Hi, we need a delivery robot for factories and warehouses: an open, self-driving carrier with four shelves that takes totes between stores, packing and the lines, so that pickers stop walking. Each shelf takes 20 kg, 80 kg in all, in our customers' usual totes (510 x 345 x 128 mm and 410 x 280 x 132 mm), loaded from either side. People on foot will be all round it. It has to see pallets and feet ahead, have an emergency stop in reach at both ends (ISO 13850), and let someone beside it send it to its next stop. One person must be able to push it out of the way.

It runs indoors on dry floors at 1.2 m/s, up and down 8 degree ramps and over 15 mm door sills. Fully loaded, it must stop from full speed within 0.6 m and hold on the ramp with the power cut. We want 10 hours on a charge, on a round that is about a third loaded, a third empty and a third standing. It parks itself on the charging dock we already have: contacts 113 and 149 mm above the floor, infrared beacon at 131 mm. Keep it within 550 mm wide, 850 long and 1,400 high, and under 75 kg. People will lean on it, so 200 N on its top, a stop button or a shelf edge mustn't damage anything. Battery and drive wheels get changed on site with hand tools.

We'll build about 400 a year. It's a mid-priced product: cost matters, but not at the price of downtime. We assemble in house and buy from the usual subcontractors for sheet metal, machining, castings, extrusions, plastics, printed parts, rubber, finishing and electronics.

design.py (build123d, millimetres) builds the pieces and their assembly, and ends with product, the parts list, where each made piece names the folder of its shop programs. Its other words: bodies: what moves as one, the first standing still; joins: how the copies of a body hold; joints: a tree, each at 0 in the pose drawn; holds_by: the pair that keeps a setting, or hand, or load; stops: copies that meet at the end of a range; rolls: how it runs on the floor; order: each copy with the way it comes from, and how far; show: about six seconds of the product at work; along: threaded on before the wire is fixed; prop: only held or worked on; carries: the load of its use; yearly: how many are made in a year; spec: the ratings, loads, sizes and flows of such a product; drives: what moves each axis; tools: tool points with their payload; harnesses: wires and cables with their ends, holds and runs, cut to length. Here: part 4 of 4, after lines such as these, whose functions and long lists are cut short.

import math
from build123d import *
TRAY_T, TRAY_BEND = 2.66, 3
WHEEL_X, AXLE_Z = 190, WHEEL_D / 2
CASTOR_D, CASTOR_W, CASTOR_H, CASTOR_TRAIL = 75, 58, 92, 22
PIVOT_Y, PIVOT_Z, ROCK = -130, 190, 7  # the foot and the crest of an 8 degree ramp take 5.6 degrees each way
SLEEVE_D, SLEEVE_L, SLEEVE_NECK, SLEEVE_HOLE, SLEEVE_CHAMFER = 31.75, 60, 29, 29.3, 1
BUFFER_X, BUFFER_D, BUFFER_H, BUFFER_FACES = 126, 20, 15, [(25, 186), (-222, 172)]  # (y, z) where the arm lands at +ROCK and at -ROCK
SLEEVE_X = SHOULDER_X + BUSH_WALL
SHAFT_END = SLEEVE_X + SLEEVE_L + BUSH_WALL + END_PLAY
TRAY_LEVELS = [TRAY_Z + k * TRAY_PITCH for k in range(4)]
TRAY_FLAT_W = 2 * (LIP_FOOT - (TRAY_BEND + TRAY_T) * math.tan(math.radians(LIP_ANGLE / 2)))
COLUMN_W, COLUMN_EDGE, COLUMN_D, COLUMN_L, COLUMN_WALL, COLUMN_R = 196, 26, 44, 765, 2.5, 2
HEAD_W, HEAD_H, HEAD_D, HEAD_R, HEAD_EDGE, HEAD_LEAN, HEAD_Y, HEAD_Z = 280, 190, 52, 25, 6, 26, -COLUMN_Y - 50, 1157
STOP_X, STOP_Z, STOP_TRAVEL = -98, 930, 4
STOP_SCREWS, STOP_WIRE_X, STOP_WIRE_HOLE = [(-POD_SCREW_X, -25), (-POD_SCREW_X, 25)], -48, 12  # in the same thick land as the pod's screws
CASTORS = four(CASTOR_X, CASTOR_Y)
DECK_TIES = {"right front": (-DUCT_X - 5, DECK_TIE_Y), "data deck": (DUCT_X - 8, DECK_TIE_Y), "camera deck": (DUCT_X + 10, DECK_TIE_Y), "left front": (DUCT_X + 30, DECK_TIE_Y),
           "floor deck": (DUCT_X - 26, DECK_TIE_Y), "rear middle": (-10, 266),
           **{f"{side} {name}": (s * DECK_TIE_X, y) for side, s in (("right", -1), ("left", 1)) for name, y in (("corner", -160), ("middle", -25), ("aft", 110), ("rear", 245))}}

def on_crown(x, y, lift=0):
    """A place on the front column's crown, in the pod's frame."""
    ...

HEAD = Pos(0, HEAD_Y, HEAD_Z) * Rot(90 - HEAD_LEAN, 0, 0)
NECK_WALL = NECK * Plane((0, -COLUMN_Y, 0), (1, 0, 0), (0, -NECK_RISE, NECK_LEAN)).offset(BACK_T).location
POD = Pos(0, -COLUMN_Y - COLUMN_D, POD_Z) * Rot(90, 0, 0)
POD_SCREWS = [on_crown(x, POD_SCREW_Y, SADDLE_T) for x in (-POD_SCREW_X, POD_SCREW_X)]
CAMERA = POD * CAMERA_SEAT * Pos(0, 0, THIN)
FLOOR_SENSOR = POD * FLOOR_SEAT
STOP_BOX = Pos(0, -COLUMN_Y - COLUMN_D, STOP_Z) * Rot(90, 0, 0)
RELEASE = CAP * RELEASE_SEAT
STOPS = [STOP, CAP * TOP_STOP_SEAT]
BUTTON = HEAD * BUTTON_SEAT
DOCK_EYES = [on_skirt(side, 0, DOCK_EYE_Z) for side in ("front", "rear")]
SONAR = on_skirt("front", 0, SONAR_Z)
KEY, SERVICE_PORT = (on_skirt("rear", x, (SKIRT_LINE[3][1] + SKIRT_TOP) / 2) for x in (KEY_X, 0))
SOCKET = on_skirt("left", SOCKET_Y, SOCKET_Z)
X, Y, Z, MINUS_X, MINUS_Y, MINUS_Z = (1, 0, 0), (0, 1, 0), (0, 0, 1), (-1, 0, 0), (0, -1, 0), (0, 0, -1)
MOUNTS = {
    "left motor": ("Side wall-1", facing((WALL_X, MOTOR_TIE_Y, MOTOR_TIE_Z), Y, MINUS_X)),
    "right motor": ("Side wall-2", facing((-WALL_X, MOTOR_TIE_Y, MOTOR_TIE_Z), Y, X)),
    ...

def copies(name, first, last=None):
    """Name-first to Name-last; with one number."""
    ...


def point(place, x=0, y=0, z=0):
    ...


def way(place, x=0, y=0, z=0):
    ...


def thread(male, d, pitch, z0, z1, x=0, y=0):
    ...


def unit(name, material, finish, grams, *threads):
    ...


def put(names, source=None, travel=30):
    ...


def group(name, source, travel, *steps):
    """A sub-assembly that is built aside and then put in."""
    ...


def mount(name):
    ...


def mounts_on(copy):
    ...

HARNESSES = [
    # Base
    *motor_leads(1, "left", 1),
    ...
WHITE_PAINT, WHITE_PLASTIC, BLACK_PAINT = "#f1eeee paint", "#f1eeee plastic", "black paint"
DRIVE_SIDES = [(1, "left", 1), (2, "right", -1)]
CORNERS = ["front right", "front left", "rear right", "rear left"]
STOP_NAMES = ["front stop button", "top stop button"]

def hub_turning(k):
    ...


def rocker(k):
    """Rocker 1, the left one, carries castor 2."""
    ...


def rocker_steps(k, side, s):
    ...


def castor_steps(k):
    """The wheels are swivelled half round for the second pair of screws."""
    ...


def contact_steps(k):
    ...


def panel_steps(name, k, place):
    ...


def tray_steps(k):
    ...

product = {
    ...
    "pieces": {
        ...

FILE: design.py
        "Bump buffer": unit("rubber buffer 20 x 15, one stud M6 x 10", "rubber", "black rubber", 11, thread(True, 6, 1, BUFFER_H, BUFFER_H + 10)),
        "Grommet": unit("split rubber grommet for a 30 mm hole, 30 x 24, 2 mm panel", "rubber", "black rubber", 4),
        "Duct bushing": unit("nylon snap bushing for a 24 mm hole, 8 mm panel", "PA6", "black plastic", 1.3),
        "Side cover": unit("oblong silicone blanking plug for a 40 x 8 hole, 2.5 mm panel", "silicone", "#dcd9d6 rubber", 1.9),
        "Tie mount": unit("self-adhesive cable tie mount 19 x 19", "PA6", "black plastic", 0.8),
        "Tie saddle": unit("screw-on cable tie mount 15 x 9.5 x 6.6, counterbored for M3", "PA6", "black plastic", 0.7),
        "Tote": unit("stacking tote 510 x 345 x 128", "PP", "#e3d21c plastic", 950) | {"prop": True},
        "Small tote": unit("stacking tote 410 x 280 x 132", "PP", "#e3d21c plastic", 700) | {"prop": True},
        # Machine screws come with a dry nylon locking patch, which their standard names leave out
        **{f"{name} screw": {"bought": "ISO7380 M8x16"} for name in ("Pillar", "Pivot")},
        "Post screw": {"bought": "ISO10642 M8x80"},  # class 10.9, tightened to 16 kN on seats that are masked from the coat
        "Lid screw, thread lock": {"bought": "ISO7380 M6x10", "finish": "blackened steel"},  # class 10.9, tightened to 7 kN on masked seats
        **{f"{name} screw": {"bought": "ISO7380 M6x10"} for name in ("Castor", "Clamp", "Stay")},
        "Motor screw": {"bought": "ISO7380 M6x16"},
        "Column cap screw": {"bought": "ISO7380 M6x16", "finish": WHITE_PAINT},
        "Carrier screw": {"bought": "ISO4762 M8x90"},
        **{f"{name} screw": {"bought": "ISO4762 M6x20"} for name in ("Column", "Neck")},
        **{f"{name} screw": {"bought": "ISO7380 M3x10"} for name in ("Skirt", "Stop box", "Switch")},
        **{f"{name} screw": {"bought": "ISO7380 M3x6"} for name in ("Unit", "Bridge", "Lamp", "Hatch", "Lidar", "Board", "Camera", "Saddle", "Sensor", "Plug cover")},
        **{f"{name} screw": {"bought": "TAPPING 2.9x9.5", "finish": "blackened steel"} for name in ("Screen", "Head")},
        "Tray screw": {"bought": "ISO7380 M5x10", "finish": "blackened steel"},
        "Deck screw": {"bought": "ISO7380 M4x8", "finish": "blackened steel"},
        "Pod screw": {"bought": "ISO10642 M3x8", "finish": WHITE_PAINT},
        "Standoff": {"bought": "STANDOFF M3x10"},
        "Contact stud": {"bought": "STUD M4x16"},
        "Contact washer": {"bought": "ISO7089 M4"},
        "Contact nut": {"bought": "ISO4032 M4"},
        "Terminal nut": {"bought": "ISO10511 M4"},
        "Wide washer": unit("large or penny washer ISO7093 M3, 9 x 0.8, zinc steel", "mild steel", "zinc steel", 0.35),
    },
    "bodies": {
        "frame": ["Chassis pan-1"],
        **{f"{side} rocker": rocker(k) for k, side, _ in DRIVE_SIDES},
        **{f"{side} wheel": hub_turning(k) for k, side, _ in DRIVE_SIDES},
        **{f"{corner} fork": [f"Castor fork-{k}"] for k, corner in enumerate(CORNERS, 1)},
        **{f"{corner} castor": [f"Castor wheels-{k}"] for k, corner in enumerate(CORNERS, 1)},
        **{name: [f"Emergency stop button-{k}"] for k, name in enumerate(STOP_NAMES, 1)},
    },
    "joins": [
        # MIG stitches, laid in a jig before the powder coat
        *[[copy, "Chassis pan-1", "weld"] for copy in ("Battery cradle-1", *copies("Side wall", 2), *copies("Castor pad", 3, 4))],
        *[[copy, f"Side wall-{k}", "weld"] for k in (1, 2) for copy in ("Pivot shaft-1", *copies("Stop lug", 2 * k - 1, 2 * k), *copies("Lid lug", 2 * k - 1, 2 * k))],
        *[[copy, f"Rocker arm-{k}", "weld"] for k in (1, 2) for copy in (f"Rocker sleeve-{k}", f"Rocker saddle-{k}", f"Castor pad-{3 - k}")],
        *[[f"Standoff-{k}", "Chassis pan-1" if k <= 4 else "Board bridge-1", "press"] for k in range(1, 11)],  # self-clinching, as are the studs; their heads are left undrawn
        *[[f"Bush-{k}", f"Rocker sleeve-{(k + 1) // 2}", "press"] for k in range(1, 5)],
        *[[f"Shelf pin-{k}", "Rear column-1" if k <= 8 else "Front column-1", "press"] for k in range(1, 17)],
        *[[f"Carrier pin-{k}", f"Hub carrier-{(k + 1) // 2}", "press"] for k in range(1, 5)],
        *[[f"Contact stud-{k}", f"Contact bar-{(k + 1) // 2}", "press"] for k in range(1, 9)],
        # Strips, mounts, pads, the ultrasonic sensor and the windows stick by adhesive tape
        *[[f"Light strip-{k}", "Front column-1" if k <= 2 else "Rear column-1", "glue"] for k in range(1, 5)],
        *[[mount(name), on, "glue"] for name, (on, _) in MOUNTS.items()],
        *[[copy, "Head back-1", "glue"] for copy in copies("Speaker", 2)],  # a bead of soft glue
        *[[copy, "Chassis lid-1", "snap"] for copy in copies("Grommet", 2)],
        *[[copy, "Deck plate-1", "snap"] for copy in copies("Duct bushing", 4)],
        ["Side cover-1", "Head bezel-1", "snap"],
        ["Battery pad-1", "Battery cradle-1", "glue"],
        ["Battery pad-2", "Battery clamp-1", "glue"],
        ["Ultrasonic sensor-1", "Skirt-1", "glue"],
        ["Camera window-1", "Sensor pod-1", "glue"],
        ["Slit window-1", "Sensor pod-1", "glue"],
        ["Tray mat-1", "Tray-1", "rests"],
        ["Small tote-1", "Tray-3", "rests"],
        ["Tote-1", "Tray-4", "rests"],
        ["Tote-2", "Tote-1", "rests"],
    ],
    "joints": [
        *[{"name": f"{side} rocker", "type": "hinge", "on": "frame", "moves": f"{side} rocker", "at": [s * (SLEEVE_X + SLEEVE_L / 2), PIVOT_Y, PIVOT_Z], "axis": X, "range": [-ROCK, ROCK]}
          for _, side, s in DRIVE_SIDES],
        *[{"name": f"{side} wheel", "type": "hinge", "on": f"{side} rocker", "moves": f"{side} wheel", "at": [s * WHEEL_X, 0, AXLE_Z], "axis": X} for _, side, s in DRIVE_SIDES],
        *[{"name": f"{corner} swivel", "type": "hinge", "on": body, "moves": f"{corner} fork", "at": [x, y, CASTOR_H - 10], "axis": Z}
          for corner, (x, y), body in zip(CORNERS, CASTORS, ("right rocker", "left rocker", "frame", "frame"))],
        *[{"name": f"{corner} castor", "type": "hinge", "on": f"{corner} fork", "moves": f"{corner} castor", "at": [x, y + CASTOR_TRAIL, CASTOR_D / 2], "axis": X} for corner, (x, y) in zip(CORNERS, CASTORS)],
        *[{"name": name, "type": "slide", "on": "frame", "moves": name, "at": point(place), "axis": way(place, z=-1), "range": [0, STOP_TRAVEL], "holds_by": [f"Emergency stop button-{k}", f"Emergency stop body-{k}"]}
          for k, (name, place) in enumerate(zip(STOP_NAMES, STOPS), 1)],
    ],
    "stops": [{"joint": f"{side} rocker", "at": angle, "between": [f"Rocker arm-{k}", f"Bump buffer-{n}"]} for k, side, _ in DRIVE_SIDES for n, angle in ((2 * k - 1, ROCK), (2 * k, -ROCK))],
    "drives": [{"joint": f"{side} wheel", "by": [f"Hub stator-{k}", f"Hub rotor-{k}"], "rated": 9.5, "peak": 25, "speed": 834, "brake": True} for k, side, _ in DRIVE_SIDES],
    "rolls": {"along": MINUS_Y, "wheels": [*[[f"{side} wheel", f"Hub tyre-{k}"] for k, side, _ in DRIVE_SIDES], *[[f"{corner} castor", f"Castor wheels-{k}"] for k, corner in enumerate(CORNERS, 1)]]},
    "tools": [{"on": f"Tray-{k}", "at": [0, 0, z + TRAY_T], "payload_kg": 20} for k, z in enumerate(TRAY_LEVELS, 1)],
    "carries": [{"on": [tray], "newtons": 200} for tray in copies("Tray", 4)],
    "harnesses": HARNESSES,
    "order": [
        put("Chassis pan-1"),
        put(copies("Castor pad", 3, 4), MINUS_Z), put("Battery cradle-1", Z, 80), put(copies("Side wall", 2), Z, 80),
        put("Pivot shaft-1", X, 2 * SHAFT_END), put(copies("Stop lug", 2), X), put(copies("Stop lug", 3, 4), MINUS_X),
        put(copies("Lid lug", 2), X), put(copies("Lid lug", 3, 4), MINUS_X),
        put(copies("Standoff", 4), MINUS_Z),
        put(copies("Pillar", 4), Z, 140), put(copies("Pillar screw", 4), MINUS_Z),
        put(copies("Bump buffer", 4), MINUS_Z, 15),
        *[step for drive in DRIVE_SIDES for step in rocker_steps(*drive)],
        *[step for k in range(1, 5) for step in castor_steps(k)],
        put("Floor lamp-1", MINUS_Z), put(copies("Lamp screw", 2), MINUS_Z),
        put("Main switch-1", Z), put(copies("Switch screw", 2), MINUS_Z),
        put(mounts_on("Side wall-1"), MINUS_X, 20), put(mounts_on("Side wall-2"), X, 20),
        {"put": ["Control board-1"], "path": [[0, 0, 70], [0, 90, 0], [0, 0, 130]]}, put(copies("Board screw", 4), Z),
        put(["Computer-1", "Motor driver-1"], Z, 140), put(copies("Unit screw", 8), Z),
        *group("lidar", Z, 140, put("Lidar bridge-1"), put("Lidar-1", Z), put(copies("Lidar screw", 4), MINUS_Z)),
        put(copies("Wide washer", 4), Z), put(copies("Bridge screw", 4), Z),
        *group("power", Z, 140, put("Board bridge-1"), put(copies("Standoff", 5, 10), MINUS_Z, 50), put("Power board-1", Z), put(copies("Board screw", 5, 10), Z)),
        put(copies("Wide washer", 5, 8), Z), put(copies("Bridge screw", 5, 8), Z),
        put(copies("Battery stay", 2), Z, 200), put(copies("Stay screw", 2), MINUS_Z),
        put("Battery pad-1", Z, 200),
        put(copies("Plug cover", 2), MINUS_Z), put(copies("Plug cover screw", 4), MINUS_Z),
        *group("shell", Z, 200,
               put("Chassis lid-1"), put(copies("Grommet", 2), Z), put(mounts_on("Chassis lid-1"), MINUS_Z),
               put("Skirt-1", Z, 150), put(copies("Wide washer", 9, 16), Z), put(copies("Skirt screw", 8), Z),
               *[step for k in range(1, 5) for step in contact_steps(k)],
               *panel_steps("Dock receiver", 1, DOCK_EYES[0]), *panel_steps("Dock receiver", 2, DOCK_EYES[1]), *panel_steps("Key switch", 1, KEY), *panel_steps("Charge socket", 1, SOCKET),
               *panel_steps("Service port", 1, SERVICE_PORT),
               put(["Ultrasonic sensor-1", mount("front wall"), mount("nose wall")], way(SONAR, z=-1)), put([mount("rear wall"), mount("rear corner"), mount("tail wall")], MINUS_Y)),
        put(copies("Lid screw, thread lock", 4), Z), put(copies("Slot post", 4), Z),
        *group("tower", Z, 60,
               put("Deck plate-1"), put(["Front column-1", "Rear column-1"], Z), put(copies("Column screw", 8), MINUS_Z),
               put([*copies("Duct bushing", 4), *copies("Tie saddle", len(DECK_TIES))], MINUS_Z), put(copies("Saddle screw", len(DECK_TIES)), MINUS_Z),
               put(["Light strip-1", "Light strip-3"], MINUS_X), put(["Light strip-2", "Light strip-4"], X),
               put(copies("Diffuser", 4), Z, COLUMN_L + 10), put(copies("Diffuser pad", 4), Z),
               put("Deck cover-1", Z, COLUMN_L + 50), put(copies("Deck screw", 4), Z),
               put(copies("Shelf pin", 8), MINUS_Y), put(copies("Shelf pin", 9, 16), Y),
               *group("cap", Z, 45,
                      put("Column cap-1"), put(["Emergency stop body-2", "Emergency stop button-2"], way(STOPS[1], z=1), 40), put("Emergency stop nut-2", way(STOPS[1], z=-1), 40),
                      *panel_steps("Release button", 1, RELEASE)),
               put(copies("Cap sleeve", 3), Z), put(copies("Column cap screw", 3), Z),
               *group("camera", MINUS_Y, 30,
                      put("Camera bracket-1"), put("Depth camera-1", way(CAMERA, z=1)), put(copies("Camera screw", 2), way(CAMERA, z=-1))),
               put(copies("Camera screw", 3, 4), MINUS_Y),
               put("Floor sensor-1", way(FLOOR_SENSOR, z=1)), put(copies("Sensor screw", 2), way(FLOOR_SENSOR, z=1)),
               *group("pod", MINUS_Y, 60, put("Sensor pod-1"), put(["Camera window-1", "Slit window-1"], Y, 60)),
               *[put(f"Pod screw-{k}", way(POD * place, z=1)) for k, place in enumerate(POD_SCREWS, 1)],
               *group("stop", MINUS_Y, 50,
                      put("Stop box-1"), put(["Emergency stop body-1", "Emergency stop button-1"], MINUS_X, 40), {"put": ["Emergency stop nut-1"], "path": [[34, 0, 0], [0, 40, 0]]}),
               *[put(f"Stop box screw-{k}", way(STOP_BOX * on_crown(*screw), z=1)) for k, screw in enumerate(STOP_SCREWS, 1)],
               *group("neck", Z, 40, put("Head back-1"), put([*copies("Speaker", 2), *mounts_on("Head back-1")], way(HEAD * NECK_WALL, z=1), 70)),
               {"put": ["Neck plate-1"], "path": [[0, 0, 3], [0, -60, 0]]}, put(copies("Neck screw", 3), Z, 22),
               *group("screen", way(HEAD, z=1), 60,
                      put("Head bezel-1"), *panel_steps("Screen button", 1, BUTTON), put("Side cover-1", way(BUTTON, z=1)),
                      put("Touch screen-1", way(HEAD, z=-1), 60), put(copies("Screen screw", 4), way(HEAD, z=-1), 60),
                      put("Screen board-1", way(HEAD, z=-1), 60), put(copies("Board screw", 11, 14), way(HEAD, z=-1), 60)),
               put(copies("Head screw", 4), way(HEAD, z=-1), 50)),
        put(copies("Post screw", 4), Z, 90),
        # Wheels and castors come off from below. For the battery, the lowest tray and the two hatches come out.
        # With the four post screws out and the plugs pulled the tower lifts off; after the four lid screws the shell follows, and all else lies open.
        put("Battery-1", Z, 240),
        *group("clamp", Z, 100, put("Battery clamp-1"), put("Battery pad-2", MINUS_Z, 50)),
        put(copies("Clamp screw", 2), Z),
        {"put": ["Service hatch-1"], "path": [[0, 0, 10], [0, 560, 0]]}, put(copies("Hatch screw", 4), Z),
        put("Deck hatch-1", Z, 15), put(copies("Deck screw", 5, 6), Z),
        *[step for k in range(1, 5) for step in tray_steps(k)],
        *[{"put": [copy], "path": [[0, 0, 25], [450, 0, 0]]} for copy in ("Tray mat-1", "Small tote-1")],
        *[{"put": [copy], "path": [[0, 0, 25], [450, 0, 0]]} for copy in copies("Tote", 2)],
    ],
    "show": [
        {"light": True, "seconds": 0.5},
        {"move": {"roll": 900}, "seconds": 3},
        {"move": {f"{corner} swivel": 180 for corner in CORNERS}, "seconds": 1},
        {"move": {"roll": 750}, "seconds": 1.5},
    ],
    "spec": {"size": [500, 740, 1240], "grams": 60000, "volts": 25.6, "watts": 75, "run_hours": 10,
             "loads": [{"on": "Head bezel-1", "newtons": 200, "way": Y, "at": point(HEAD, y=HEAD_H / 2 - 15)},
                       *[{"on": f"Emergency stop body-{k}", "newtons": 200, "way": way(place, z=-1), "at": point(place)} for k, place in enumerate(STOPS, 1)],
                       {"on": "Emergency stop body-2", "newtons": 100, "way": MINUS_Y, "at": point(STOPS[1], z=25)},
                       {"on": "Tray-4", "newtons": 200, "way": MINUS_Z, "at": [TRAY_FLAT_W / 2, 0, TRAY_LEVELS[3] + TRAY_T]}]},
}
